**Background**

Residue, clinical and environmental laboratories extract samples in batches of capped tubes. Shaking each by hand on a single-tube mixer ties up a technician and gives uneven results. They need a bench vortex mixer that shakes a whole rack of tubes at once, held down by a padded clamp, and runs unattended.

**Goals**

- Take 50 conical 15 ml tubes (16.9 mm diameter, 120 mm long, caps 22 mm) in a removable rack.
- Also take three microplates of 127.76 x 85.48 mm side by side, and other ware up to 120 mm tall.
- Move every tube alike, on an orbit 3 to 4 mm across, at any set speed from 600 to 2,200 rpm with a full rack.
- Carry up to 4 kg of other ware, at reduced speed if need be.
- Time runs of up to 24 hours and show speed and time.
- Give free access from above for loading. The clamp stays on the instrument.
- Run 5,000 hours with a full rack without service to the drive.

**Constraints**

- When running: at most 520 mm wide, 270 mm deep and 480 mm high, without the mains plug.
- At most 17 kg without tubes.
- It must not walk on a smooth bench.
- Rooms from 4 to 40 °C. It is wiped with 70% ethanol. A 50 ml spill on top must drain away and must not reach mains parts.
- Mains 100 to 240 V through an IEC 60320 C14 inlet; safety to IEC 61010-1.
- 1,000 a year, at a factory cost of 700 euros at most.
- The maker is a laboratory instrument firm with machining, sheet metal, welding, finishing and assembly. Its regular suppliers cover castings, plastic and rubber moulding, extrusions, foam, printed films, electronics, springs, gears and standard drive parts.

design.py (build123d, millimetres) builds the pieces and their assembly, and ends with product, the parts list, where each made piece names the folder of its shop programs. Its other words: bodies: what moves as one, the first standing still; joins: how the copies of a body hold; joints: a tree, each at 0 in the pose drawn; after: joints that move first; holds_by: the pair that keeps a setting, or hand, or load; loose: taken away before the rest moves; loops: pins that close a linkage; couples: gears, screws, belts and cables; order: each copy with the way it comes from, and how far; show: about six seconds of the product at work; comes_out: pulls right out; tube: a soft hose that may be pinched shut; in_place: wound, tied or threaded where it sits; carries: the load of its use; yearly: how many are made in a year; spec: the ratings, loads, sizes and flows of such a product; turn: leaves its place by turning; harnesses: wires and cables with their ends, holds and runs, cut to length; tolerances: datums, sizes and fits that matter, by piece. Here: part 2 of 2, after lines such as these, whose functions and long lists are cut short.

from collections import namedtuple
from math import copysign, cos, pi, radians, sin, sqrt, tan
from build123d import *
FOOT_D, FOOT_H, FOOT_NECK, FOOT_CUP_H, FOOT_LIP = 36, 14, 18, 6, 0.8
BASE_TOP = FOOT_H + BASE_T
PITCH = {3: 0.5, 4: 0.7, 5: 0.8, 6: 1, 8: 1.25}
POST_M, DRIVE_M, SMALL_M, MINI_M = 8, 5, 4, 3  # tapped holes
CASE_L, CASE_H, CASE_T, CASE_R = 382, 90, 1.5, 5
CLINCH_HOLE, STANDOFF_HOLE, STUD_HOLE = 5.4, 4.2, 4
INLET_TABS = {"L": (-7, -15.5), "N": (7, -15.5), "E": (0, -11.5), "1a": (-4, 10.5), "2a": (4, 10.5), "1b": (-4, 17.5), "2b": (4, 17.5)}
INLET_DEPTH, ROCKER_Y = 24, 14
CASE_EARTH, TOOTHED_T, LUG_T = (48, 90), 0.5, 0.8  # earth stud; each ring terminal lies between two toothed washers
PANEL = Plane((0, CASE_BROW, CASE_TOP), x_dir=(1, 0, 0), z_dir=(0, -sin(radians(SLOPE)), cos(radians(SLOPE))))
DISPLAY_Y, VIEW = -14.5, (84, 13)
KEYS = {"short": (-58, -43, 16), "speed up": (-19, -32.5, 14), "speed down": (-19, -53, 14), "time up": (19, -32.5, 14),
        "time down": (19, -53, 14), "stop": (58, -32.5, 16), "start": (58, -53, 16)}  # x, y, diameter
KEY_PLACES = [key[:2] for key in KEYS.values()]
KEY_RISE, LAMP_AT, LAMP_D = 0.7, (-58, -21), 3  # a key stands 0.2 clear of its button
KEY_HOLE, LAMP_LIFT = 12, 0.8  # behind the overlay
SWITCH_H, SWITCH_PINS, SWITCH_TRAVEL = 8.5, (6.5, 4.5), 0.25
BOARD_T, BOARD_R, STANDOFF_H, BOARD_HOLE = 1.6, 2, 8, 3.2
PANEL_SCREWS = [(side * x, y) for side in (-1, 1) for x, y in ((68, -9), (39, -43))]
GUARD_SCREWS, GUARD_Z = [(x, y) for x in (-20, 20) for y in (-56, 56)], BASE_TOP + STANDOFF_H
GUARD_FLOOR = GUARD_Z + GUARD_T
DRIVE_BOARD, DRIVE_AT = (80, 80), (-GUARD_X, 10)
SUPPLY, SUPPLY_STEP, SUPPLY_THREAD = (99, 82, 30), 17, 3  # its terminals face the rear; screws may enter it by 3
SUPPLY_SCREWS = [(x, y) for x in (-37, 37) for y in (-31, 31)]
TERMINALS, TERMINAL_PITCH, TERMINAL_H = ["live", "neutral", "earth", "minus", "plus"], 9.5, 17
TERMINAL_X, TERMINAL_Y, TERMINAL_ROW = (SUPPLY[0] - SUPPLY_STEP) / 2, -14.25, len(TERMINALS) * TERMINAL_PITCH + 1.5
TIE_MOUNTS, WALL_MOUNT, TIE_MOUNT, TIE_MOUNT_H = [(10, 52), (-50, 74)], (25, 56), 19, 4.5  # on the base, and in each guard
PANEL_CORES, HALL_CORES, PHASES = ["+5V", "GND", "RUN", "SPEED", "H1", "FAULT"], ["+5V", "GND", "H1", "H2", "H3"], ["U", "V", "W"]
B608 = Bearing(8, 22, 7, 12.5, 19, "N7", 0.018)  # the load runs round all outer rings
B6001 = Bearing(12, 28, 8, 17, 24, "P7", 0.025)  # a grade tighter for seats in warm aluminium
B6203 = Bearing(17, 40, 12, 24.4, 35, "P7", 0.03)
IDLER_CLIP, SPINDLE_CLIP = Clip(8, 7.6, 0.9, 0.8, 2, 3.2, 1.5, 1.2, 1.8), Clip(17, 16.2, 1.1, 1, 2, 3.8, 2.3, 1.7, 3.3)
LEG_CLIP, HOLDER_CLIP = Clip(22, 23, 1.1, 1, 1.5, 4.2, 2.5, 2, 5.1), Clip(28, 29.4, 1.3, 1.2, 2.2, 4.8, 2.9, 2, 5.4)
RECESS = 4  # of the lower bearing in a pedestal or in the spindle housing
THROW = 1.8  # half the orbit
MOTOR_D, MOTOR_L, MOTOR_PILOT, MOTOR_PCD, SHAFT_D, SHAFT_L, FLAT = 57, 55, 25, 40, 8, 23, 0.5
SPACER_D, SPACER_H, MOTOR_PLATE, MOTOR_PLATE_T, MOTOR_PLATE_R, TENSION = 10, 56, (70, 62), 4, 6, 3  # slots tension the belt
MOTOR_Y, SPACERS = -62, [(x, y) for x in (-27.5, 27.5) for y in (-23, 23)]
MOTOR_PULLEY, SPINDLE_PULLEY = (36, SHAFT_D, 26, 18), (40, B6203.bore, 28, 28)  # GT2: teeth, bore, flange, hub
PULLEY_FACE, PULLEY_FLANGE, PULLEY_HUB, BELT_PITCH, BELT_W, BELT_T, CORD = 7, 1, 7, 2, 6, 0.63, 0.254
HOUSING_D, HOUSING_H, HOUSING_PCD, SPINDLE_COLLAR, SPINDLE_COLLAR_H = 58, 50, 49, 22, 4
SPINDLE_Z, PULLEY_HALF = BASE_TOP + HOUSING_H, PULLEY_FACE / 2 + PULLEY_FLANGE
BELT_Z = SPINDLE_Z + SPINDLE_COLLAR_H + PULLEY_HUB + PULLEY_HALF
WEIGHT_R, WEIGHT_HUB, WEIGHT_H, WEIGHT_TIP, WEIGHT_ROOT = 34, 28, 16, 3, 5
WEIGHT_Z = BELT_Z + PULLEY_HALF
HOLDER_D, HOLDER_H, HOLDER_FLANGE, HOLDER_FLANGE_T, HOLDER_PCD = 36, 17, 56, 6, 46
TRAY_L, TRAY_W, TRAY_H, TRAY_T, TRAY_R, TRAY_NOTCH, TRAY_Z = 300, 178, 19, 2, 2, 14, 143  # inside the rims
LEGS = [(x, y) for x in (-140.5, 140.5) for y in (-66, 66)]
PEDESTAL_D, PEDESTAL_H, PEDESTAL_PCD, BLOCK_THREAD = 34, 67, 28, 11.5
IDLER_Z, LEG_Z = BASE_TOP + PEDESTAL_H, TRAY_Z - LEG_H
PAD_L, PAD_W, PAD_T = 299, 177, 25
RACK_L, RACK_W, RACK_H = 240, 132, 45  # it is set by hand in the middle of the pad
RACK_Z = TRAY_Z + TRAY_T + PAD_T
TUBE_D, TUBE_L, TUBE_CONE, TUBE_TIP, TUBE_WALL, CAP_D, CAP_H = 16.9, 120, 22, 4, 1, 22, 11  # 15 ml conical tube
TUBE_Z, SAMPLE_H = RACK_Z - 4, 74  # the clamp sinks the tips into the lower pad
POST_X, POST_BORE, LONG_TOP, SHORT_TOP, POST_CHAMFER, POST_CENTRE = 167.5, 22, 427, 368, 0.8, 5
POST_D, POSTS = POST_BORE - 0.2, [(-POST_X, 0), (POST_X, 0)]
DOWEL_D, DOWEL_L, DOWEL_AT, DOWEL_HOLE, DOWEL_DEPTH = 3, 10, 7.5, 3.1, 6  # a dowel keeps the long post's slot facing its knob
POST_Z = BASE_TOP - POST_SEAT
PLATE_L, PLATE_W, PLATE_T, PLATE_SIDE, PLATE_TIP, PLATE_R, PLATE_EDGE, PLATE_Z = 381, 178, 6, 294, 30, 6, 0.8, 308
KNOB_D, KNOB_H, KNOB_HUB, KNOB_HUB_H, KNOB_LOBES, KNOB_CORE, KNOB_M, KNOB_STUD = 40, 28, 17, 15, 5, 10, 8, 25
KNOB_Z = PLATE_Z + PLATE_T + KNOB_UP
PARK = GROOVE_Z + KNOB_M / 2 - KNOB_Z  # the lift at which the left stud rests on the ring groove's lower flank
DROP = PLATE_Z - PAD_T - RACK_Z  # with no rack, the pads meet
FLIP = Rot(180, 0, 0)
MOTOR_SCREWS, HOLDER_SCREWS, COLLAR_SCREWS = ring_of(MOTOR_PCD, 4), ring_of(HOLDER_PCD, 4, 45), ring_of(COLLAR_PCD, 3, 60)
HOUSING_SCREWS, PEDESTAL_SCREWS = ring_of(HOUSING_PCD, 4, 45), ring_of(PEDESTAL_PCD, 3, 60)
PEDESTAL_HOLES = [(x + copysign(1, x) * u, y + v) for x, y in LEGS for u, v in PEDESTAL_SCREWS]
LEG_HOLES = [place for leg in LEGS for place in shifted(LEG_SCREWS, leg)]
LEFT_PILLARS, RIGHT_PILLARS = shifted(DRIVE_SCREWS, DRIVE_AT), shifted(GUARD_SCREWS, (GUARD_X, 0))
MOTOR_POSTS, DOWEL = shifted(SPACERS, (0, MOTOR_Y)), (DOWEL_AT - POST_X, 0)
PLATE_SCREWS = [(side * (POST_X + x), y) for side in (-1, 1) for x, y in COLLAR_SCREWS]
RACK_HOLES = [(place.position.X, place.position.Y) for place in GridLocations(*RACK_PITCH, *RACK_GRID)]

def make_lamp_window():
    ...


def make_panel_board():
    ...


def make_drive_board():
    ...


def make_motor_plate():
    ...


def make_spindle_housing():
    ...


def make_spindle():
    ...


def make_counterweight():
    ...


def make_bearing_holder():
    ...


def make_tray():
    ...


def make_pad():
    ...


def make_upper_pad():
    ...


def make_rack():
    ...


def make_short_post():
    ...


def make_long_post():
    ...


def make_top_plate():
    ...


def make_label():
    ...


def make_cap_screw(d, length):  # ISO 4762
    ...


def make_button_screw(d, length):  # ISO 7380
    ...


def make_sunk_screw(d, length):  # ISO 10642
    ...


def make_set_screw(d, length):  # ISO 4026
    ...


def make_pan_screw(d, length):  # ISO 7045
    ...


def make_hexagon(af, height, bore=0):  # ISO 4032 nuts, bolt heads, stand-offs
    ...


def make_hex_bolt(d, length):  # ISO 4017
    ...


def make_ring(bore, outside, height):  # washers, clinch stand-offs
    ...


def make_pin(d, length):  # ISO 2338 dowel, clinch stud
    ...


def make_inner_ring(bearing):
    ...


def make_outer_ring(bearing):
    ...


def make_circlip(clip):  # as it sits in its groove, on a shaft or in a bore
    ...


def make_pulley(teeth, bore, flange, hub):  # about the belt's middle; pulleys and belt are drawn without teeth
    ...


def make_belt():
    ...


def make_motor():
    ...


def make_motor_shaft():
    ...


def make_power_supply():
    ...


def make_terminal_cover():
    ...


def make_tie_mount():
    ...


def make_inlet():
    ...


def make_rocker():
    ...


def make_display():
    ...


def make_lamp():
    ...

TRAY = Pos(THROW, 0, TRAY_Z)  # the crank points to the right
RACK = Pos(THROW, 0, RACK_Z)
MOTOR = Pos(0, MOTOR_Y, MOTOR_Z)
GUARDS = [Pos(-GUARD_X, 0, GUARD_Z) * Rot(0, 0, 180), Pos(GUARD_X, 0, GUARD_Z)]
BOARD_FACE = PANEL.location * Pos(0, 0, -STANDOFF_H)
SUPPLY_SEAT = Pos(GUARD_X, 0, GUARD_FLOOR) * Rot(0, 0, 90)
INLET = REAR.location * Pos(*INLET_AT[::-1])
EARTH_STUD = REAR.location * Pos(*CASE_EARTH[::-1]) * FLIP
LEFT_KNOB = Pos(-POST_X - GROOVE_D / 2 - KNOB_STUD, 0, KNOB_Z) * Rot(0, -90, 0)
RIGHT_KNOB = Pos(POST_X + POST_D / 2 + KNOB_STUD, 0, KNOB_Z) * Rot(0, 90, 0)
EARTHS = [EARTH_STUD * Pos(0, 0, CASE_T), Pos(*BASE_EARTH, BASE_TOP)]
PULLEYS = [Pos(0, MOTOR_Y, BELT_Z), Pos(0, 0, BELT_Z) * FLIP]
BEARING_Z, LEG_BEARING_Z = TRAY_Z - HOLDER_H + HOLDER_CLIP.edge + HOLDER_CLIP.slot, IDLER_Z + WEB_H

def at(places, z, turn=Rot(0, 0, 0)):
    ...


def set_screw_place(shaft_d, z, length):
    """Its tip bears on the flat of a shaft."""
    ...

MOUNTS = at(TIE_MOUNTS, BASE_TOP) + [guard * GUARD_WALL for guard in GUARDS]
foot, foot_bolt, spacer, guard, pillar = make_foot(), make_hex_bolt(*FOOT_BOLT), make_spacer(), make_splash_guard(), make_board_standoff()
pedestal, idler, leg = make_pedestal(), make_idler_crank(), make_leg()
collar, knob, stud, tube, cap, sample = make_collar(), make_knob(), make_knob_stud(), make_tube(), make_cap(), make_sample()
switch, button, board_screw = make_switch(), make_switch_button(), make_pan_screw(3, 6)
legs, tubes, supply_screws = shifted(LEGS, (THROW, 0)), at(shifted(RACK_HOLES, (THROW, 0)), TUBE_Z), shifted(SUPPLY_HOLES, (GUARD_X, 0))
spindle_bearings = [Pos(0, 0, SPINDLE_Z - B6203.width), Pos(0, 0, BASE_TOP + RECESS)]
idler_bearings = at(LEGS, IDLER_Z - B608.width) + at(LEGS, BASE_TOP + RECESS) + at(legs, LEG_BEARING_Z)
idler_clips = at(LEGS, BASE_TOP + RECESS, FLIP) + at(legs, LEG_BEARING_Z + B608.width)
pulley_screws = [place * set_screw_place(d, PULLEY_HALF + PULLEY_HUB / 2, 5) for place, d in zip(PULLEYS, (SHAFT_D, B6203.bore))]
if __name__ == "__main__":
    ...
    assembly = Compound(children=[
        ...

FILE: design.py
        PANEL.location * Pos(*LAMP_AT, -CASE_T) * make_lamp_window(),  # Lamp window-1
        *[BOARD_FACE * place * make_ring(3, STANDOFF_HOLE, STANDOFF_H) for place in at(PANEL_SCREWS, STANDOFF_H, FLIP)],  # Clinch standoff
        BOARD_FACE * Pos(0, 0, -BOARD_T) * make_panel_board(),  # Panel board-1
        *[BOARD_FACE * place * board_screw for place in at(PANEL_SCREWS, -BOARD_T, FLIP)],  # Panel screw
        *[BOARD_FACE * place * switch for place in at(KEY_PLACES, 0)],  # Key switch
        *[BOARD_FACE * place * button for place in at(KEY_PLACES, 0)],  # Key button
        BOARD_FACE * Pos(0, DISPLAY_Y) * make_display(),  # Display-1
        BOARD_FACE * Pos(*LAMP_AT, LAMP_LIFT) * make_lamp(),  # Pulse lamp-1
        INLET * make_inlet(),  # Mains inlet-1
        INLET * Pos(0, ROCKER_Y, 2) * Rot(0, -9, 0) * make_rocker(),  # Mains rocker-1
        EARTH_STUD * make_pin(4, 12),  # Earth stud-1
        EARTHS[0] * Pos(0, 0, 2 * TOOTHED_T + LUG_T) * make_hexagon(7, 3.2, 4),  # Earth nut-1
        *[place * Pos(0, 0, z) * make_ring(4.3, 8, TOOTHED_T) for z in (0, TOOTHED_T + LUG_T) for place in EARTHS],  # Toothed washer
        EARTHS[1] * Pos(0, 0, 2 * TOOTHED_T + LUG_T) * make_pan_screw(4, 8),  # Earth screw-1
        *[place * make_tie_mount() for place in MOUNTS],  # Tie mount
        *[place * pillar for place in at(LEFT_PILLARS + RIGHT_PILLARS, BASE_TOP) + at(LEFT_PILLARS, GUARD_FLOOR)],  # Pillar
        *[place * guard for place in GUARDS],  # Splash guard
        *[place * board_screw for place in at(RIGHT_PILLARS, GUARD_FLOOR)],  # Guard screw
        SUPPLY_SEAT * make_power_supply(),  # Power supply-1
        SUPPLY_SEAT * make_terminal_cover(),  # Terminal cover-1
        *[place * make_ring(3.2, 7, 0.5) for place in at(supply_screws, GUARD_Z, FLIP)],  # Supply washer
        *[place * make_pan_screw(3, 4) for place in at(supply_screws, GUARD_Z - 0.5, FLIP)],  # Supply screw
        Pos(*DRIVE_AT, GUARD_FLOOR + STANDOFF_H) * make_drive_board(),  # Drive board-1
        *[place * board_screw for place in at(LEFT_PILLARS, GUARD_FLOOR + STANDOFF_H + BOARD_T)],  # Board screw
        *[place * spacer for place in at(MOTOR_POSTS, BASE_TOP)],  # Spacer
        MOTOR * make_motor_plate(),  # Motor plate-1
        *[MOTOR * place * make_ring(5.3, 10, 1) for place in at(SPACERS, MOTOR_PLATE_T)],  # Spacer washer
        *[MOTOR * place * make_cap_screw(5, 70) for place in at(SPACERS, MOTOR_PLATE_T + 1)],  # Spacer screw
        MOTOR * make_motor(),  # Motor-1
        MOTOR * make_motor_shaft(),  # Motor shaft-1
        *[MOTOR * place * make_button_screw(4, 10) for place in at(MOTOR_SCREWS, MOTOR_PLATE_T)],  # Motor screw
        PULLEYS[0] * make_pulley(*MOTOR_PULLEY),  # Motor pulley-1
        PULLEYS[1] * make_pulley(*SPINDLE_PULLEY),  # Spindle pulley-1
        *[place * make_set_screw(4, 5) for place in pulley_screws],  # Pulley set screw
        Pos(0, 0, BELT_Z) * make_belt(),  # Belt-1
        Pos(0, 0, BASE_TOP) * make_spindle_housing(),  # Spindle housing-1
        *[place * make_cap_screw(5, 20) for place in at(HOUSING_SCREWS, FOOT_H, FLIP)],  # Spindle housing screw
        *[place * make_inner_ring(B6203) for place in spindle_bearings],  # Spindle inner ring
        *[place * make_outer_ring(B6203) for place in spindle_bearings],  # Spindle outer ring
        Pos(0, 0, SPINDLE_Z) * make_spindle(),  # Spindle-1
        spindle_bearings[1] * FLIP * make_circlip(SPINDLE_CLIP),  # Spindle circlip-1
        Pos(0, 0, WEIGHT_Z) * make_counterweight(),  # Counterweight-1
        set_screw_place(B6203.bore, WEIGHT_Z + WEIGHT_H / 2, 6) * make_set_screw(5, 6),  # Weight set screw-1
        Pos(THROW, 0, BEARING_Z) * make_inner_ring(B6001),  # Bearing inner ring-1
        Pos(THROW, 0, BEARING_Z) * make_outer_ring(B6001),  # Bearing outer ring-1
        Pos(THROW, 0, BEARING_Z) * FLIP * make_circlip(HOLDER_CLIP),  # Circlip-1
        TRAY * Pos(0, 0, -HOLDER_H) * make_bearing_holder(),  # Bearing holder-1
        *[TRAY * place * make_button_screw(4, 8) for place in at(HOLDER_SCREWS, TRAY_T)],  # Holder screw
        *[Pos(x, y, BASE_TOP) * Rot(0, 0, 180 * (x < 0)) * pedestal for x, y in LEGS],  # Pedestal
        *[place * make_cap_screw(3, 20) for place in at(PEDESTAL_HOLES, FOOT_H, FLIP)],  # Pedestal screw
        *[place * make_inner_ring(B608) for place in idler_bearings],  # Idler inner ring
        *[place * make_outer_ring(B608) for place in idler_bearings],  # Idler outer ring
        *[place * idler for place in at(LEGS, IDLER_Z)],  # Idler crank
        *[place * make_circlip(IDLER_CLIP) for place in idler_clips],  # Idler circlip
        *[place * leg for place in at(legs, LEG_Z)],  # Leg
        *[place * make_circlip(LEG_CLIP) for place in at(legs, LEG_BEARING_Z, FLIP)],  # Leg circlip
        TRAY * make_tray(),  # Tray-1
        *[TRAY * place * make_button_screw(4, 10) for place in at(LEG_HOLES, TRAY_T)],  # Leg screw
        TRAY * Pos(0, 0, TRAY_T) * make_pad(),  # Lower pad-1
        RACK * make_rack(),  # Rack-1
        *[place * tube for place in tubes],  # Tube
        *[place * cap for place in tubes],  # Cap
        *[place * sample for place in tubes],  # Sample
        Pos(*DOWEL, POST_Z - DOWEL_L / 2) * make_pin(DOWEL_D, DOWEL_L),  # Post dowel-1
        Pos(-POST_X, 0, POST_Z) * make_long_post(),  # Long post-1
        Pos(POST_X, 0, POST_Z) * make_short_post(),  # Short post-1
        *[place * make_ring(8.4, 16, 1.6) for place in at(POSTS, FOOT_H, FLIP)],  # Post washer
        *[place * make_hex_bolt(8, 25) for place in at(POSTS, FOOT_H - 1.6, FLIP)],  # Post bolt
        Pos(0, 0, PLATE_Z) * make_top_plate(),  # Top plate-1
        Pos(-POST_X, 0, PLATE_Z + PLATE_T) * Rot(0, 0, 180) * collar,  # Collar-1
        Pos(POST_X, 0, PLATE_Z + PLATE_T) * collar,  # Collar-2
        *[place * make_sunk_screw(3, 16) for place in at(PLATE_SCREWS, PLATE_Z, FLIP)],  # Collar screw
        *[place * knob for place in (LEFT_KNOB, RIGHT_KNOB)],  # Knob
        *[place * stud for place in (LEFT_KNOB, RIGHT_KNOB)],  # Knob stud
        Pos(0, 0, PLATE_Z - PAD_T) * make_upper_pad(),  # Upper pad-1
        Pos(0, 0, PLATE_Z + PLATE_T) * make_label(),  # Warning label-1
    ])


# ---------------------------------------------------------------- product
def copies(name, count, first=1):
    return [f"{name}-{i}" for i in range(first, count + 1)]


def point(place, *local):
    return list((place * Pos(*local)).position)


def thread(d, start, end, male=False):
    return {"male": male, "d": d, "pitch": PITCH[d], "from": list(start), "to": list(end)}


def made(folder, material, finish, **more):
    return {"folder": folder, "material": material, "finish": finish, **more}


def unit(name, material, finish, grams, **more):
    return {"bought": name, "material": material, "finish": finish, "grams": grams, **more}


def tabs(*names):
    """Push-on terminals on the back of the inlet."""
    places = {name: point(INLET, *INLET_TABS[name], -INLET_DEPTH - 4) for name in names}
    return {"on": "Mains inlet-1", "by": "spade 4.8", "at": middle(places), "out": [0, -1, 0], "pins": places}


def forks(*names):
    """Fork terminals under the screws of the power supply."""
    places = {name: point(SUPPLY_SEAT, TERMINAL_X, TERMINAL_Y + (TERMINALS.index(name) - 2) * TERMINAL_PITCH, TERMINAL_H) for name in names}
    return {"on": "Power supply-1", "by": "fork", "at": middle(places), "out": [0, 1, 0], "pins": places}


def middle(places):
    return [sum(values) / len(places) for values in zip(*places.values())]


def motor_leads(y):
    return {"on": "Motor-1", "by": "lead", "at": point(MOTOR, 0.3 - MOTOR_D / 2, y, 19 - MOTOR_L), "out": [-1, 0, 0], "row": Z}


def plug(board, ref):
    return {"board": f"{board} board-1", "ref": ref}


def cores(nets, size, colours, amps):
    """Wires from pin to like pin, between the ends a and b."""
    return [[net, f"a.{pin}", f"b.{pin}", f"{size} {colour}", amps] for pin, (net, colour) in enumerate(zip(nets, colours.split()), 1)]


def tie(n):
    return {"tie": f"Tie mount-{n}", "at": point(MOUNTS[n - 1], 0, 0, TIE_MOUNT_H + 2), "along": list(Plane(MOUNTS[n - 1]).x_dir)}


def clip_unit(clip, grams):
    kind = "shaft circlip DIN 471" if clip.groove < clip.d else "bore circlip DIN 472"
    return unit(f"{kind} {clip.d} x {clip.t}, groove {clip.groove} x {clip.slot}", "spring steel", "blackened spring steel", grams, flexible=True)


def pulley_unit(teeth, bore, flange, hub, grams):
    z = PULLEY_HALF + PULLEY_HUB / 2
    return unit(f"flanged GT2 pulley with hub, {teeth} teeth, bore {bore}, for a {BELT_W} mm belt", "aluminium", "aluminium", grams,
                threads=[thread(SMALL_M, (hub / 2, 0, z), (bore / 2, 0, z))])


def rings(name, n):
    return [f"{name} inner ring-{n}", f"{name} outer ring-{n}"]


def seats(*heights):
    """The bearing seats at these heights of a piece keep their band about the size as drawn."""
    return {"features": [{"at": [0, 0, z], "size": "JS7"} for z in heights]}


def act(name, joint, start, end, grip, place, by, curve, hold="Housing shell-1"):
    return {"act": name, "joint": joint, "from": start, "to": end, "grip": grip, "at": place, "hold": hold, "by": by, "curve": curve, "source": "worked"}


Z, NORMAL = [0, 0, 1], list(PANEL.z_dir)
ABOVE, BELOW, BEHIND, RIGHT = {"from": Z}, {"from": [0, 0, -1]}, {"from": [0, 1, 0]}, {"from": [1, 0, 0]}
OUTSIDE, INSIDE = {"from": NORMAL}, {"from": list(-PANEL.z_dir)}
TUBES = len(RACK_HOLES)
GREY, FOAM, BLACK = "#c9c9c7 paint", "#56544f foam", "#29292b paint"
BLDC = "brushless DC motor 57 x 55, 24 V 40 W, 3000 rpm, Hall sensors, shaft 8 on ball bearings"
MAINS = "IEC appliance inlet with switch and fuse, C14, 10 A, snap-in, 1.5 mm"  # it takes a 5 x 20 fuse, T 2 A
POWER = "enclosed power supply 24 V 50 W, 2.2 A, 99 x 82 x 30"
SWITCH = "tactile switch 6 x 6 x 8.5, through-hole, 1.6 N"
STAR = "five-lobe star knob 40, M8x25 stud"
WARE, WARE_PARTS = "conical centrifuge tube 15 ml, capped, with 10.5 ml of sample", ("Tube", "Cap", "Sample")
CLINCHED = [*copies("Clinch nut", 4), *copies("Clinch standoff", 4), "Earth stud-1"]
LOCKED = [(copies("Spacer screw", 4) + copies("Pillar", 8), 12 * ["Base plate-1"]), (copies("Motor screw", 4), 4 * ["Motor-1"]),
          (copies("Pillar", 12, 9) + copies("Guard screw", 4), copies("Pillar", 8)),
          (copies("Pulley set screw", 2) + ["Weight set screw-1"], ["Motor pulley-1", "Spindle pulley-1", "Counterweight-1"]),
          (copies("Spindle housing screw", 4), 4 * ["Spindle housing-1"]), (copies("Holder screw", 4), 4 * ["Bearing holder-1"]),
          (copies("Pedestal screw", 12), sorted(3 * copies("Pedestal", 4))), (copies("Leg screw", 8), sorted(2 * copies("Leg", 4))),
          (copies("Supply screw", 4), 4 * ["Power supply-1"]), (copies("Post bolt", 2), ["Long post-1", "Short post-1"]),
          (copies("Collar screw", 6), sorted(3 * copies("Collar", 2)))]  # shaken threads
PLATE_GRIP = [0, 0, PLATE_Z + PLATE_T]  # a hand at each end, on the line of the posts: their sum acts in the middle
KNOB_GRIPS = [point(knob, KNOB_D / 2 - 1, 0, KNOB_H - 6) for knob in (LEFT_KNOB, RIGHT_KNOB)]
UNLOCKED, RUN_IN = {"left knob": 720, "right knob": 180}, 45  # two turns take the left stud out of its slot; run in, it stands in the groove
PARKED = {"right knob": 180, "plate.slide": PARK, "left knob": RUN_IN, "plate.turn": 100}

product = {
    "name": "Multi-tube vortex mixer with foam clamp",
    "yearly": 1000,
    "pieces": {
        "Base plate": made("base_plate", "mild steel S235", BLACK),
        "Foot": made("foot", "rubber NBR", "black rubber"),
        "Housing shell": made("housing_shell", "steel DC01", GREY),
        "Left end": made("left_end", "steel DC01", GREY),
        "Right end": made("right_end", "steel DC01", GREY),
        "Drip rail": made("drip_rail", "steel DC01", GREY),
        "Leg lip": made("leg_lip", "rubber NBR", "black rubber"),
        "Crank rim": made("crank_rim", "rubber NBR", "black rubber"),
        "Finger guard": made("finger_guard", "rubber NBR", "black rubber"),
        "Overlay": made("overlay", "PET", "#e6e4ea plastic", flexible=True),
        "Window": made("window", "PC", "clear"),
        "Lamp window": made("lamp_window", "PC", "clear red"),
        "Panel board": made("panel_board", "FR4", "green plastic"),
        "Drive board": made("drive_board", "FR4", "green plastic"),
        "Spacer": made("spacer", "aluminium 6061-T6", "aluminium"),
        "Motor plate": made("motor_plate", "mild steel S235", "zinc steel"),
        "Splash guard": made("splash_guard", "aluminium 5052-H32", "aluminium"),
        "Spindle housing": made("spindle_housing", "aluminium 6061-T6", "aluminium"),
        "Spindle": made("spindle", "steel C45", "blackened steel"),
        "Counterweight": made("counterweight", "mild steel S235", "zinc steel"),
        "Bearing holder": made("bearing_holder", "aluminium 6061-T6", "aluminium"),
        "Pedestal": made("pedestal", "aluminium 6061-T6", "aluminium"),
        "Idler crank": made("idler_crank", "steel C45", "blackened steel"),
        "Leg": made("leg", "aluminium 6061-T6", "aluminium"),
        "Tray": made("tray", "aluminium 5052-H32", BLACK),
        "Lower pad": made("pad", "foam", FOAM),
        "Upper pad": made("upper_pad", "foam", FOAM),
        "Rack": made("rack", "foam", FOAM),
        "Long post": made("long_post", "stainless steel 303", "polished stainless steel"),
        "Short post": made("short_post", "stainless steel 303", "polished stainless steel"),
        "Top plate": made("top_plate", "aluminium 6061-T6", "#303033 anodised aluminium"),
        "Collar": made("collar", "aluminium 6061-T6", "#202022 anodised aluminium"),
        "Warning label": made("label", "PET", "#d4b93c plastic"),
        "Motor": unit(BLDC, "steel and copper", "black paint", 660, threads=[thread(4, (x, y, 0), (x, y, -7)) for x, y in MOTOR_SCREWS]),
        "Motor shaft": unit(BLDC, "steel", "steel", 28),
        "Power supply": unit(POWER, "aluminium", "aluminium", 230, threads=[thread(3, (x, y, 0), (x, y, SUPPLY_THREAD)) for x, y in SUPPLY_SCREWS]),
        "Terminal cover": unit(POWER, "pc", "clear", 1.5),  # it hinges up for the screwdriver
        "Mains inlet": unit(MAINS, "pa6", "black plastic", 27),
        "Mains rocker": unit(MAINS, "pc", "red plastic", 1.5),
        "Key switch": unit(SWITCH, "pa6", "black plastic", 0.25),
        "Key button": unit(SWITCH, "pom", "grey plastic", 0.08),
        "Display": unit("segment LCD 8 digits, 88 x 20, 22 pins at 2.54, with blue LED backlight 5 V 0.2 W", "glass", "#5b93f5 plastic", 18),
        "Pulse lamp": {"bought": "LED 3", "finish": "red plastic"},
        "Knob": unit(STAR, "pa6, glass-filled", "black plastic", 17),
        "Knob stud": unit(STAR, "zinc steel", "zinc steel", 25, threads=[thread(KNOB_M, (0, 0, 0), (0, 0, -KNOB_STUD), True)]),
        "Tube": unit(WARE, "PP medical", "clear", 5.2, prop=True),
        "Cap": unit(WARE, "HDPE", "#5fb0ea plastic", 1.3, prop=True),
        "Sample": unit(WARE, "water", "#6fb015 plastic", 10.5, prop=True),
        **{f"{name} {ring} ring": {"bought": f"BEARING {size}"} for ring in ("inner", "outer")
           for name, size in (("Bearing", 6001), ("Spindle", 6203), ("Idler", 608))},  # 2Z C3, the spindle's C4, greased for life
        "Circlip": clip_unit(HOLDER_CLIP, 1.8),
        "Leg circlip": clip_unit(LEG_CLIP, 1),
        "Spindle circlip": clip_unit(SPINDLE_CLIP, 0.8),
        "Idler circlip": clip_unit(IDLER_CLIP, 0.2),
        "Motor pulley": pulley_unit(*MOTOR_PULLEY, 13),
        "Spindle pulley": pulley_unit(*SPINDLE_PULLEY, 14),
        "Belt": unit("timing belt round-tooth 2 mm, 6 wide, endless, 200 long, 100 teeth", "rubber", "black rubber", 1.5, flexible=True),
        "Toothed washer": unit("toothed lock washer DIN 6798 A 4.3", "spring steel", "zinc steel", 0.1),
        "Tie mount": unit("self-adhesive cable tie mount 19 x 19", "pa6", "white plastic", 0.8),
        "Pillar": unit("brass hexagon pillar M3 x 8, male and female", "brass", "brass", 1.8,
                       threads=[thread(3, (0, 0, 0), (0, 0, -6), True), thread(3, (0, 0, STANDOFF_H), (0, 0, 2))]),
        **{name: {"bought": size} for name, size in {
            "Foot bolt": "ISO4017 M6x12", "Clinch nut": "CLINCH M4", "Housing screw": "ISO7045 M4x16", "Clinch standoff": "STANDOFF M3x8",
            "Panel screw": "ISO7045 M3x6", "Earth stud": "STUD M4x12", "Earth nut": "ISO4032 M4", "Earth screw": "ISO7045 M4x8",
            "Supply screw": "ISO7045 M3x4", "Supply washer": "ISO7089 M3", "Guard screw": "ISO7045 M3x6", "Board screw": "ISO7045 M3x6",
            "Spacer screw": "ISO4762 M5x70", "Spacer washer": "ISO7089 M5", "Motor screw": "ISO7380 M4x10", "Pulley set screw": "ISO4026 M4x5",
            "Spindle housing screw": "ISO4762 M5x20", "Weight set screw": "ISO4026 M5x6", "Holder screw": "ISO7380 M4x8",
            "Pedestal screw": "ISO4762 M3x20", "Leg screw": "ISO7380 M4x10", "Post dowel": "ISO2338 3x10", "Post washer": "ISO7089 M8",
            "Post bolt": "ISO4017 M8x25", "Collar screw": "ISO10642 M3x16"}.items()},
    },
    "bodies": {
        "frame": [],
        "rotor": ["Motor shaft-1", "Motor pulley-1", "Pulley set screw-1"],
        "crank": ["Spindle-1", *copies("Spindle inner ring", 2), "Spindle circlip-1", "Spindle pulley-1", "Pulley set screw-2",
                  "Counterweight-1", "Weight set screw-1", "Bearing inner ring-1"],
        "tray": ["Tray-1", "Bearing holder-1", "Bearing outer ring-1", "Circlip-1", *copies("Holder screw", 4), *copies("Leg", 4),
                 *copies("Idler outer ring", 12, 9), *copies("Leg circlip", 4), *copies("Leg screw", 8), "Lower pad-1"],
        **{f"idler {i}": [f"Idler crank-{i}", *copies("Idler inner ring", 12, i)[::4], *copies("Idler circlip", 8, i)[::4]] for i in range(1, 5)},
        "rack": ["Rack-1", *[copy for name in WARE_PARTS for copy in copies(name, TUBES, 2)]],
        "tube": [f"{name}-1" for name in WARE_PARTS],
        "clamp": ["Top plate-1", *copies("Collar", 2), *copies("Collar screw", 6), "Upper pad-1", "Warning label-1"],
        "left knob": ["Knob-1", "Knob stud-1"],
        "right knob": ["Knob-2", "Knob stud-2"],
        "rocker": ["Mains rocker-1"],
        **{f"{key} button": [f"Key button-{i}"] for i, key in enumerate(KEYS, 1)},
    },
    "joins": [
        *[[f"Foot-{i}", f"Foot bolt-{i}", "overmould"] for i in range(1, 5)],
        *[[end, "Housing shell-1", "weld"] for end in ("Left end-1", "Right end-1")],  # TIG butt seams, dressed flush
        *[[copy, "Housing shell-1", "press"] for copy in CLINCHED],
        ["Drip rail-1", "Housing shell-1", "weld"],
        *[[copy, "Housing shell-1", "glue"] for copy in (*copies("Leg lip", 4), "Crank rim-1", *copies("Finger guard", 2))],
        ["Mains inlet-1", "Housing shell-1", "snap"],
        ["Overlay-1", "Housing shell-1", "glue"], ["Window-1", "Overlay-1", "glue"], ["Lamp window-1", "Overlay-1", "glue"],
        *[[copy, "Panel board-1", "solder"] for copy in ("Display-1", "Pulse lamp-1", *copies("Key switch", len(KEYS)))],
        ["Bearing outer ring-1", "Bearing holder-1", "press"], *[[ring, "Spindle housing-1", "press"] for ring in copies("Spindle outer ring", 2)],
        *[[ring, seat, "press"] for ring, seat in zip(copies("Idler outer ring", 12), 2 * copies("Pedestal", 4) + copies("Leg", 4))],
        *[[ring, shaft, "glue"] for ring, shaft in zip(copies("Spindle inner ring", 2) + copies("Idler inner ring", 12),
                                                       2 * ["Spindle-1"] + 3 * copies("Idler crank", 4))],  # bearing retainer, so that nothing rattles
        ["Circlip-1", "Bearing holder-1", "snap"], ["Spindle circlip-1", "Spindle-1", "snap"],
        *[[clip, seat, "snap"] for clip, seat in zip(copies("Idler circlip", 8) + copies("Leg circlip", 4), 2 * copies("Idler crank", 4) + copies("Leg", 4))],
        ["Post dowel-1", "Base plate-1", "press"],
        *[[mount, seat, "glue"] for mount, seat in zip(copies("Tie mount", 4), 2 * ["Base plate-1"] + copies("Splash guard", 2))],
        *[[screw, nut, "glue"] for screws, nuts in LOCKED for screw, nut in zip(screws, nuts)],  # medium threadlocker, which a key undoes
        ["Lower pad-1", "Tray-1", "rests"],
        ["Upper pad-1", "Top plate-1", "glue"], ["Warning label-1", "Top plate-1", "glue"],
    ],
    "joints": [
        {"name": "motor", "type": "hinge", "on": "frame", "moves": "rotor", "at": point(MOTOR, 0, 0, 0), "axis": Z},
        {"name": "spindle", "type": "hinge", "on": "frame", "moves": "crank", "at": [0, 0, SPINDLE_Z], "axis": Z},
        {"name": "orbit", "type": "hinge", "on": "crank", "moves": "tray", "at": [THROW, 0, BEARING_Z], "axis": Z},
        *[{"name": f"idler {i}", "type": "hinge", "on": "frame", "moves": f"idler {i}", "at": [x, y, IDLER_Z], "axis": Z}
          for i, (x, y) in enumerate(LEGS, 1)],
        {"name": "left knob", "type": "screw", "on": "clamp", "moves": "left knob", "at": point(LEFT_KNOB, 0, 0, 0), "axis": [-1, 0, 0],
         "pitch": PITCH[KNOB_M], "range": [0, 3600], "comes_out": True},
        {"name": "right knob", "type": "screw", "on": "clamp", "moves": "right knob", "at": point(RIGHT_KNOB, 0, 0, 0), "axis": [1, 0, 0],
         "pitch": PITCH[KNOB_M], "range": [0, 3600], "comes_out": True},
        # both studs hold the height; the plate swings only when raised, with the left stud run into the ring groove
        {"name": "plate", "type": "turn-slide", "on": "frame", "moves": "clamp", "at": [-POST_X, 0, KNOB_Z], "axis": Z,
         "range": {"slide": [-DROP, PARK], "turn": [-180, 180]}, "after": {**UNLOCKED, "plate.slide": PARK}, "comes_out": True,
         "holds_by": ["Knob stud-1", "Long post-1"]},
        # the rack lies free on the pad and may as well be lifted off; every tube comes out as the first does
        {"name": "rack", "type": "slide", "on": "tray", "moves": "rack", "at": point(RACK, 0, 0, 0), "axis": [0, -1, 0], "range": [0, 180],
         "loose": True, "after": PARKED},
        {"name": "tube", "type": "slide", "on": "rack", "moves": "tube", "at": point(RACK, *RACK_HOLES[0], 0), "axis": Z, "range": [0, 60],
         "loose": True, "after": PARKED, "holds_by": ["Tube-1", "Rack-1"]},
        {"name": "mains", "type": "hinge", "on": "frame", "moves": "rocker", "at": point(INLET, 0, ROCKER_Y, 2), "axis": [1, 0, 0], "range": [0, 18]},
        # the finger presses the embossed overlay, which bends onto the button
        *[{"name": f"{key} button", "type": "slide", "on": "frame", "moves": f"{key} button", "at": point(PANEL.location, x, y, 0),
           "axis": INSIDE["from"], "range": [0, SWITCH_TRAVEL]} for key, (x, y, _) in KEYS.items()],
    ],
    "tolerances": {"Spindle housing": seats(RECESS + B6203.width / 2, HOUSING_H - B6203.width / 2), "Bearing holder": seats(B6001.width),
                   "Pedestal": seats(RECESS + B608.width / 2, PEDESTAL_H - B608.width / 2), "Leg": seats(B608.width)},
    "carries": [{"on": ["Lower pad-1"], "newtons": 45 + 55}],
    "loops": [{"between": [f"idler {i}", "tray"], "at": [x + THROW, y, LEG_BEARING_Z], "axis": Z} for i, (x, y) in enumerate(LEGS, 1)],
    "couples": [{"follows": "spindle", "drive": "motor", "between": ["Spindle pulley-1", "Motor pulley-1"], "belt": "Belt-1"}],
    "order": [
        {"put": ["Base plate-1"]},
        {"put": ["Post dowel-1"], **ABOVE, "travel": 12},
        *[step for i in range(1, 5) for step in (
            {"group": f"pedestal {i}", "steps": [{"put": [f"Pedestal-{i}"]}, {"put": rings("Idler", i), **ABOVE, "travel": 10}]},
            {"group": f"idler {i}", "steps": [
                {"put": [f"Idler crank-{i}"]},
                {"put": rings("Idler", i + 8), **ABOVE, "travel": 12},
                {"put": [f"Idler circlip-{i + 4}"], **ABOVE, "travel": 5},
                {"put": [f"Leg-{i}"], **ABOVE, "travel": 15},
                {"put": [f"Leg circlip-{i}"], **BELOW, "travel": 75},
                {"put": [f"@pedestal {i}"], **BELOW, "travel": 70},
                {"put": rings("Idler", i + 4), **BELOW, "travel": 15},
                {"put": [f"Idler circlip-{i}"], **BELOW, "travel": 6}]},
            {"put": [f"@idler {i}"], **ABOVE, "travel": 10},
            {"put": copies("Pedestal screw", 3 * i, 3 * i - 2), **BELOW, "travel": 25})],
        {"group": "spindle", "steps": [
            {"put": ["Spindle housing-1"]},
            {"put": rings("Spindle", 1), **ABOVE, "travel": 15},
            {"put": rings("Spindle", 2), **BELOW, "travel": 20},
            {"put": ["Spindle-1"], **ABOVE, "travel": 55},
            {"put": ["Spindle circlip-1"], **BELOW, "travel": 6},
            {"put": ["Spindle pulley-1"], **ABOVE, "travel": 65},
            {"put": ["Pulley set screw-2"], **RIGHT, "travel": 12}]},
        {"put": ["@spindle"], **ABOVE, "travel": 10},
        {"put": copies("Spindle housing screw", 4), **BELOW, "travel": 25},
        {"group": "drive", "steps": [
            {"put": ["Motor-1", "Motor shaft-1"]},
            {"put": ["Motor plate-1"], **ABOVE, "travel": 30},
            {"put": copies("Motor screw", 4), **ABOVE, "travel": 15},
            {"put": ["Motor pulley-1"], **ABOVE, "travel": 20},
            {"put": ["Pulley set screw-1"], **RIGHT, "travel": 12}]},
        {"put": copies("Spacer", 4), **ABOVE, "travel": 10},
        {"put": ["@drive"], **ABOVE, "travel": 70},
        {"put": ["Belt-1"], "in_place": "wound"},  # looped over both pulleys; the motor is drawn back before its screws are tightened
        {"put": copies("Spacer washer", 4), **ABOVE, "travel": 10},
        {"put": copies("Spacer screw", 4), **ABOVE, "travel": 75},
        {"put": ["Counterweight-1"], **ABOVE, "travel": 50},
        {"put": ["Weight set screw-1"], **RIGHT, "travel": 12},
        {"put": copies("Pillar", 8), **ABOVE, "travel": 10},
        {"group": "supply", "steps": [
            {"put": ["Splash guard-2"]},
            {"put": ["Power supply-1", "Terminal cover-1"], **ABOVE, "travel": 85},
            {"put": copies("Supply washer", 4), **BELOW, "travel": 10},  # they keep the screws short of the supply's live parts
            {"put": copies("Supply screw", 4), **BELOW, "travel": 10}]},
        {"put": ["@supply"], **ABOVE, "travel": 115},
        {"put": copies("Guard screw", 4), **ABOVE, "travel": 10},
        {"put": ["Splash guard-1"], **ABOVE, "travel": 115},
        {"put": copies("Pillar", 12, 9), **ABOVE, "travel": 10},
        {"put": ["Drive board-1"], **ABOVE, "travel": 75},
        {"put": copies("Board screw", 4), **ABOVE, "travel": 10},
        {"put": copies("Tie mount", 4), **ABOVE, "travel": 35},
        *[{"put": [copy], **ABOVE, "travel": 10} for copy in ("Toothed washer-2", "Toothed washer-4", "Earth screw-1")],
        {"group": "panel", "steps": [
            {"put": ["Panel board-1"]},
            {"put": ["Display-1"], **OUTSIDE, "travel": 10},
            {"put": ["Pulse lamp-1"], **OUTSIDE, "travel": 10},
            *[{"put": [f"Key switch-{i}", f"Key button-{i}"], **OUTSIDE, "travel": 10} for i in range(1, len(KEYS) + 1)]]},
        {"group": "housing", "steps": [
            {"put": ["Housing shell-1"]},
            {"put": copies("Clinch nut", 4), **ABOVE, "travel": 5},
            {"put": copies("Clinch standoff", 4), **OUTSIDE, "travel": 12},
            {"put": ["Earth stud-1"], **BEHIND, "travel": 15},
            {"put": ["Left end-1"], "from": [-1, 0, 0], "travel": 10},
            {"put": ["Right end-1"], **RIGHT, "travel": 10},
            {"put": ["Drip rail-1"], **BEHIND, "travel": 15},
            {"put": ["@panel"], "path": [list(-12 * PANEL.z_dir), [0, 70, 0], [0, 0, -100]]},
            {"put": copies("Panel screw", 4), **INSIDE, "travel": 10},
            {"put": ["Window-1", "Lamp window-1"], **OUTSIDE, "travel": 10},
            {"put": ["Overlay-1"], **OUTSIDE, "travel": 10},
            {"put": ["Mains inlet-1", "Mains rocker-1"], **BEHIND, "travel": 40},
            *[{"put": [copy], "path": [[0, -30, 0], [0, 0, -80]]} for copy in ("Toothed washer-1", "Toothed washer-3", "Earth nut-1")]]},
        {"put": ["@housing"], **ABOVE, "travel": 125},
        {"put": copies("Housing screw", 4), **BELOW, "travel": 20},
        {"put": copies("Leg lip", 4), **ABOVE, "travel": 40},
        {"put": ["Crank rim-1"], **ABOVE, "travel": 30},
        *[step for i in range(1, 5) for step in (  # the rubber is pressed over the bolt in a mould
            {"group": f"foot {i}", "steps": [{"put": [f"Foot bolt-{i}"]}, {"put": [f"Foot-{i}"], "in_place": "poured"}]},
            {"put": [f"@foot {i}"], **BELOW, "travel": 15})],
        {"put": ["Long post-1", "Short post-1"], **ABOVE, "travel": 100},
        {"put": copies("Post washer", 2), **BELOW, "travel": 10},
        {"put": copies("Post bolt", 2), **BELOW, "travel": 30},
        {"put": copies("Finger guard", 2), **ABOVE, "travel": 320},
        {"group": "tray", "steps": [
            {"put": ["Bearing holder-1"]},
            {"put": rings("Bearing", 1), **BELOW, "travel": 15},
            {"put": ["Circlip-1"], **BELOW, "travel": 10},
            {"put": ["Tray-1"], **ABOVE, "travel": 10},
            {"put": copies("Holder screw", 4), **ABOVE, "travel": 12}]},
        {"put": ["@tray"], **ABOVE, "travel": 30},
        {"put": copies("Leg screw", 8), **ABOVE, "travel": 15},  # tightened as the tray is turned by hand, so that the idlers find their places
        {"put": ["Lower pad-1"], **ABOVE, "travel": 30},
        {"put": ["Rack-1"], **ABOVE, "travel": 20},
        {"put": [copy for name in WARE_PARTS for copy in copies(name, TUBES)], **ABOVE, "travel": 60},
        {"group": "clamp", "steps": [
            {"put": ["Top plate-1"]},
            {"put": copies("Collar", 2), **ABOVE, "travel": 10},
            {"put": copies("Collar screw", 6), **BELOW, "travel": 20},
            {"put": ["Upper pad-1"], **BELOW, "travel": 10},
            {"put": ["Warning label-1"], **ABOVE, "travel": 10}]},
        {"put": ["@clamp"], **ABOVE, "travel": 150},
        {"put": ["Knob-1", "Knob stud-1"], "from": [-1, 0, 0], "travel": 20},
        {"put": ["Knob-2", "Knob stud-2"], **RIGHT, "travel": 20},
    ],
    "harnesses": [
        {"name": "Inlet links", "after": "Mains inlet-1", "ends": {"a": tabs("L", "N"), "b": tabs("1a", "2a")}, "runs": [["a", 50, "b"]],
         "wires": [["L", "a.L", "b.1a", "0.75 mm2 brown", 1.1], ["N", "a.N", "b.2a", "0.75 mm2 blue", 1.1]]},
        # mains, bonding and panel leads let the housing be lifted over the legs and laid on its back; their slack lies in the guards
        {"name": "Mains", "after": "Earth screw-1", "ends": {"a": forks("live", "neutral"), "b": tabs("1b", "2b")}, "holds": {"wall": tie(4)},
         "runs": [["a", 85, [112, 72, 70], "wall", 200, [105, -25, 92], [80, -20, 92], [95, 30, 82], "b"]],
         "wires": [["L1", "a.live", "b.1b", "0.75 mm2 brown", 1.1], ["N1", "a.neutral", "b.2b", "0.75 mm2 blue", 1.1]]},
        {"name": "Earth", "after": "Toothed washer-2",
         "ends": {"inlet": tabs("E"), "supply": forks("earth"),
                  "housing": {"on": "Earth stud-1", "by": "ring M4", "at": point(EARTHS[0], 0, 0, TOOTHED_T), "out": [0, 0, -1], "row": [0, -1, 0],
                              "after": "Toothed washer-1"},
                  "base": {"on": "Earth screw-1", "by": "ring M4", "at": point(EARTHS[1], 0, 0, TOOTHED_T), "out": [1, 0, 0], "row": Z}},
         "runs": [["inlet", 90, "housing"], ["housing", 240, [52, 55, 70], [58, 10, 68], [50, -12, 68], [42, 10, 68], [43, 52, 64], "base"], ["base", 90, "supply"]],
         "wires": [["PE", a, b, "0.75 mm2 green-yellow"] for a, b in (("inlet.E", "housing.1"), ("housing.1", "base.1"), ("base.1", "supply.earth"))]},
        {"name": "24 V", "after": "Earth screw-1", "ends": {"a": forks("plus", "minus"), "b": plug("Drive", "J1")},
         "holds": {"right": tie(1), "left": tie(2)}, "runs": [["a", 85, "right", 70, "left", 70, "b"]],
         "wires": [["+24V", "a.plus", "b.1", "AWG20 red", 2], ["GND", "a.minus", "b.2", "AWG20 black", 2]]},
        {"name": "Motor phases", "after": "Board screw-4", "ends": {"a": motor_leads(4), "b": plug("Drive", "J2")},
         "runs": [["a", 95, "b"]], "wires": cores(PHASES, "AWG20", "yellow green blue", 1.7)},
        {"name": "Hall sensors", "after": "Board screw-4", "ends": {"a": motor_leads(-4), "b": plug("Drive", "J3")},
         "runs": [["a", 125, "b"]], "wires": cores(HALL_CORES, "AWG26", "red black yellow green blue", 0.02)},
        {"name": "Panel", "after": "Earth screw-1", "ends": {"a": plug("Drive", "J4"), "b": plug("Panel", "J1")}, "holds": {"wall": tie(3)},
         "runs": [{"via": ["a", 85, [-105, -50, 80], "wall", 280, [-108, 30, 92], [-80, 45, 95], [-70, -20, 92], "b"], "cover": "sleeve"}],
         "wires": cores(PANEL_CORES, "AWG26", "red black white yellow green blue", 0.1)},
    ],
    "spec": {
        "size": [460, 240, LONG_TOP], "grams": 15700, "volts": 230, "watts": 60, "rpm": 2500, "range_c": [4, 65],
        "wetted": ["Tube-1", "Cap-1"], "meets": ["water", "ethanol"],
        "loads": [{"on": "Top plate-1", "newtons": 50, "way": Z}, {"joint": "right knob", "newton_metres": 2}],
        "acts": [
            act("loosen knob", "right knob", 0, 180, "Knob-2", KNOB_GRIPS[1], [["Knob stud-2", "Short post-1"]],
                [[0, 900], [15, 300], [30, 20], [180, 20]]),
            act("back left knob out", "left knob", 0, 720, "Knob-1", KNOB_GRIPS[0], [["Knob stud-1", "Long post-1"]],
                [[0, 900], [15, 300], [30, 20], [720, 20]]),
            act("lift", "plate.slide", 0, PARK, "Top plate-1", PLATE_GRIP, [["Collar-1", "Long post-1"]], [[0, 13], [5, 15], [PARK, 15]]),
            act("run stud into the groove", "left knob", 720, RUN_IN, "Knob-1", KNOB_GRIPS[0], ["friction of the thread"], [[720, 20], [RUN_IN, 20]]),
            act("swing plate aside", "plate.turn", 0, 100, "Top plate-1", [0, -PLATE_W / 2, PLATE_Z + PLATE_T],
                [["Knob stud-1", "Long post-1"], "friction of the collar, cocked by the overhanging plate"], [[0, 1.6], [5, 1.3], [100, 1.3]]),
            act("draw rack out", "rack", 0, 180, "Rack-1", point(RACK, 0, RACK_W / 2, RACK_H / 2), ["drag of the loaded rack on the pad"],
                [[0, 7], [5, 6], [180, 6]]),
            act("tube from hole", "tube", 0, 60, "Cap-1", point(RACK, *RACK_HOLES[0], TUBE_Z - RACK_Z + TUBE_L - CAP_H / 2), [["Tube-1", "Rack-1"]],
                [[0, 3], [25, 0.3], [30, 0.2], [60, 0.2]], "Rack-1"),
            act("press plate onto the caps", "plate.slide", PARK, 0, "Top plate-1", PLATE_GRIP, [["Upper pad-1", "Cap-1"], "foam"],
                [[PARK, -11], [7, -11], [0, 45]]),
            act("tighten knob", "right knob", 180, 0, "Knob-2", KNOB_GRIPS[1], [["Knob stud-2", "Short post-1"]],
                [[180, 20], [30, 20], [15, 400], [0, 1200]]),
            act("switch on", "mains", 0, 18, "Mains rocker-1", point(INLET, 7, ROCKER_Y, 5), ["toggle spring of the bought switch"],
                [[0, 1], [7, 5], [10, 0], [18, -2]]),
            act("key press", "start button", 0, SWITCH_TRAVEL, "Key button-7", point(BOARD_FACE, *KEYS["start"][:2], SWITCH_H),
                ["snap dome of the bought switch", "embossed film"], [[0, 1], [0.15, 3.5], [0.22, 2.6], [SWITCH_TRAVEL, 3.7]]),
        ],
    },
    "show": [
        {"move": UNLOCKED, "seconds": 0.5}, {"move": {"plate.slide": PARK}, "seconds": 0.6}, {"move": {"left knob": RUN_IN}, "seconds": 0.3},
        {"move": {"plate.turn": 100}, "seconds": 0.7}, {"move": {"plate.turn": 0}, "seconds": 0.7},
        {"move": UNLOCKED, "seconds": 0.3}, {"move": {"plate.slide": 0}, "seconds": 0.6},
        {"move": {"left knob": 0, "right knob": 0}, "seconds": 0.5}, {"move": {"mains": 18}, "seconds": 0.2},
        {"light": True, "seconds": 0.3}, {"move": {"motor": 3600}, "seconds": 2.5, "steady": True},
    ],
}
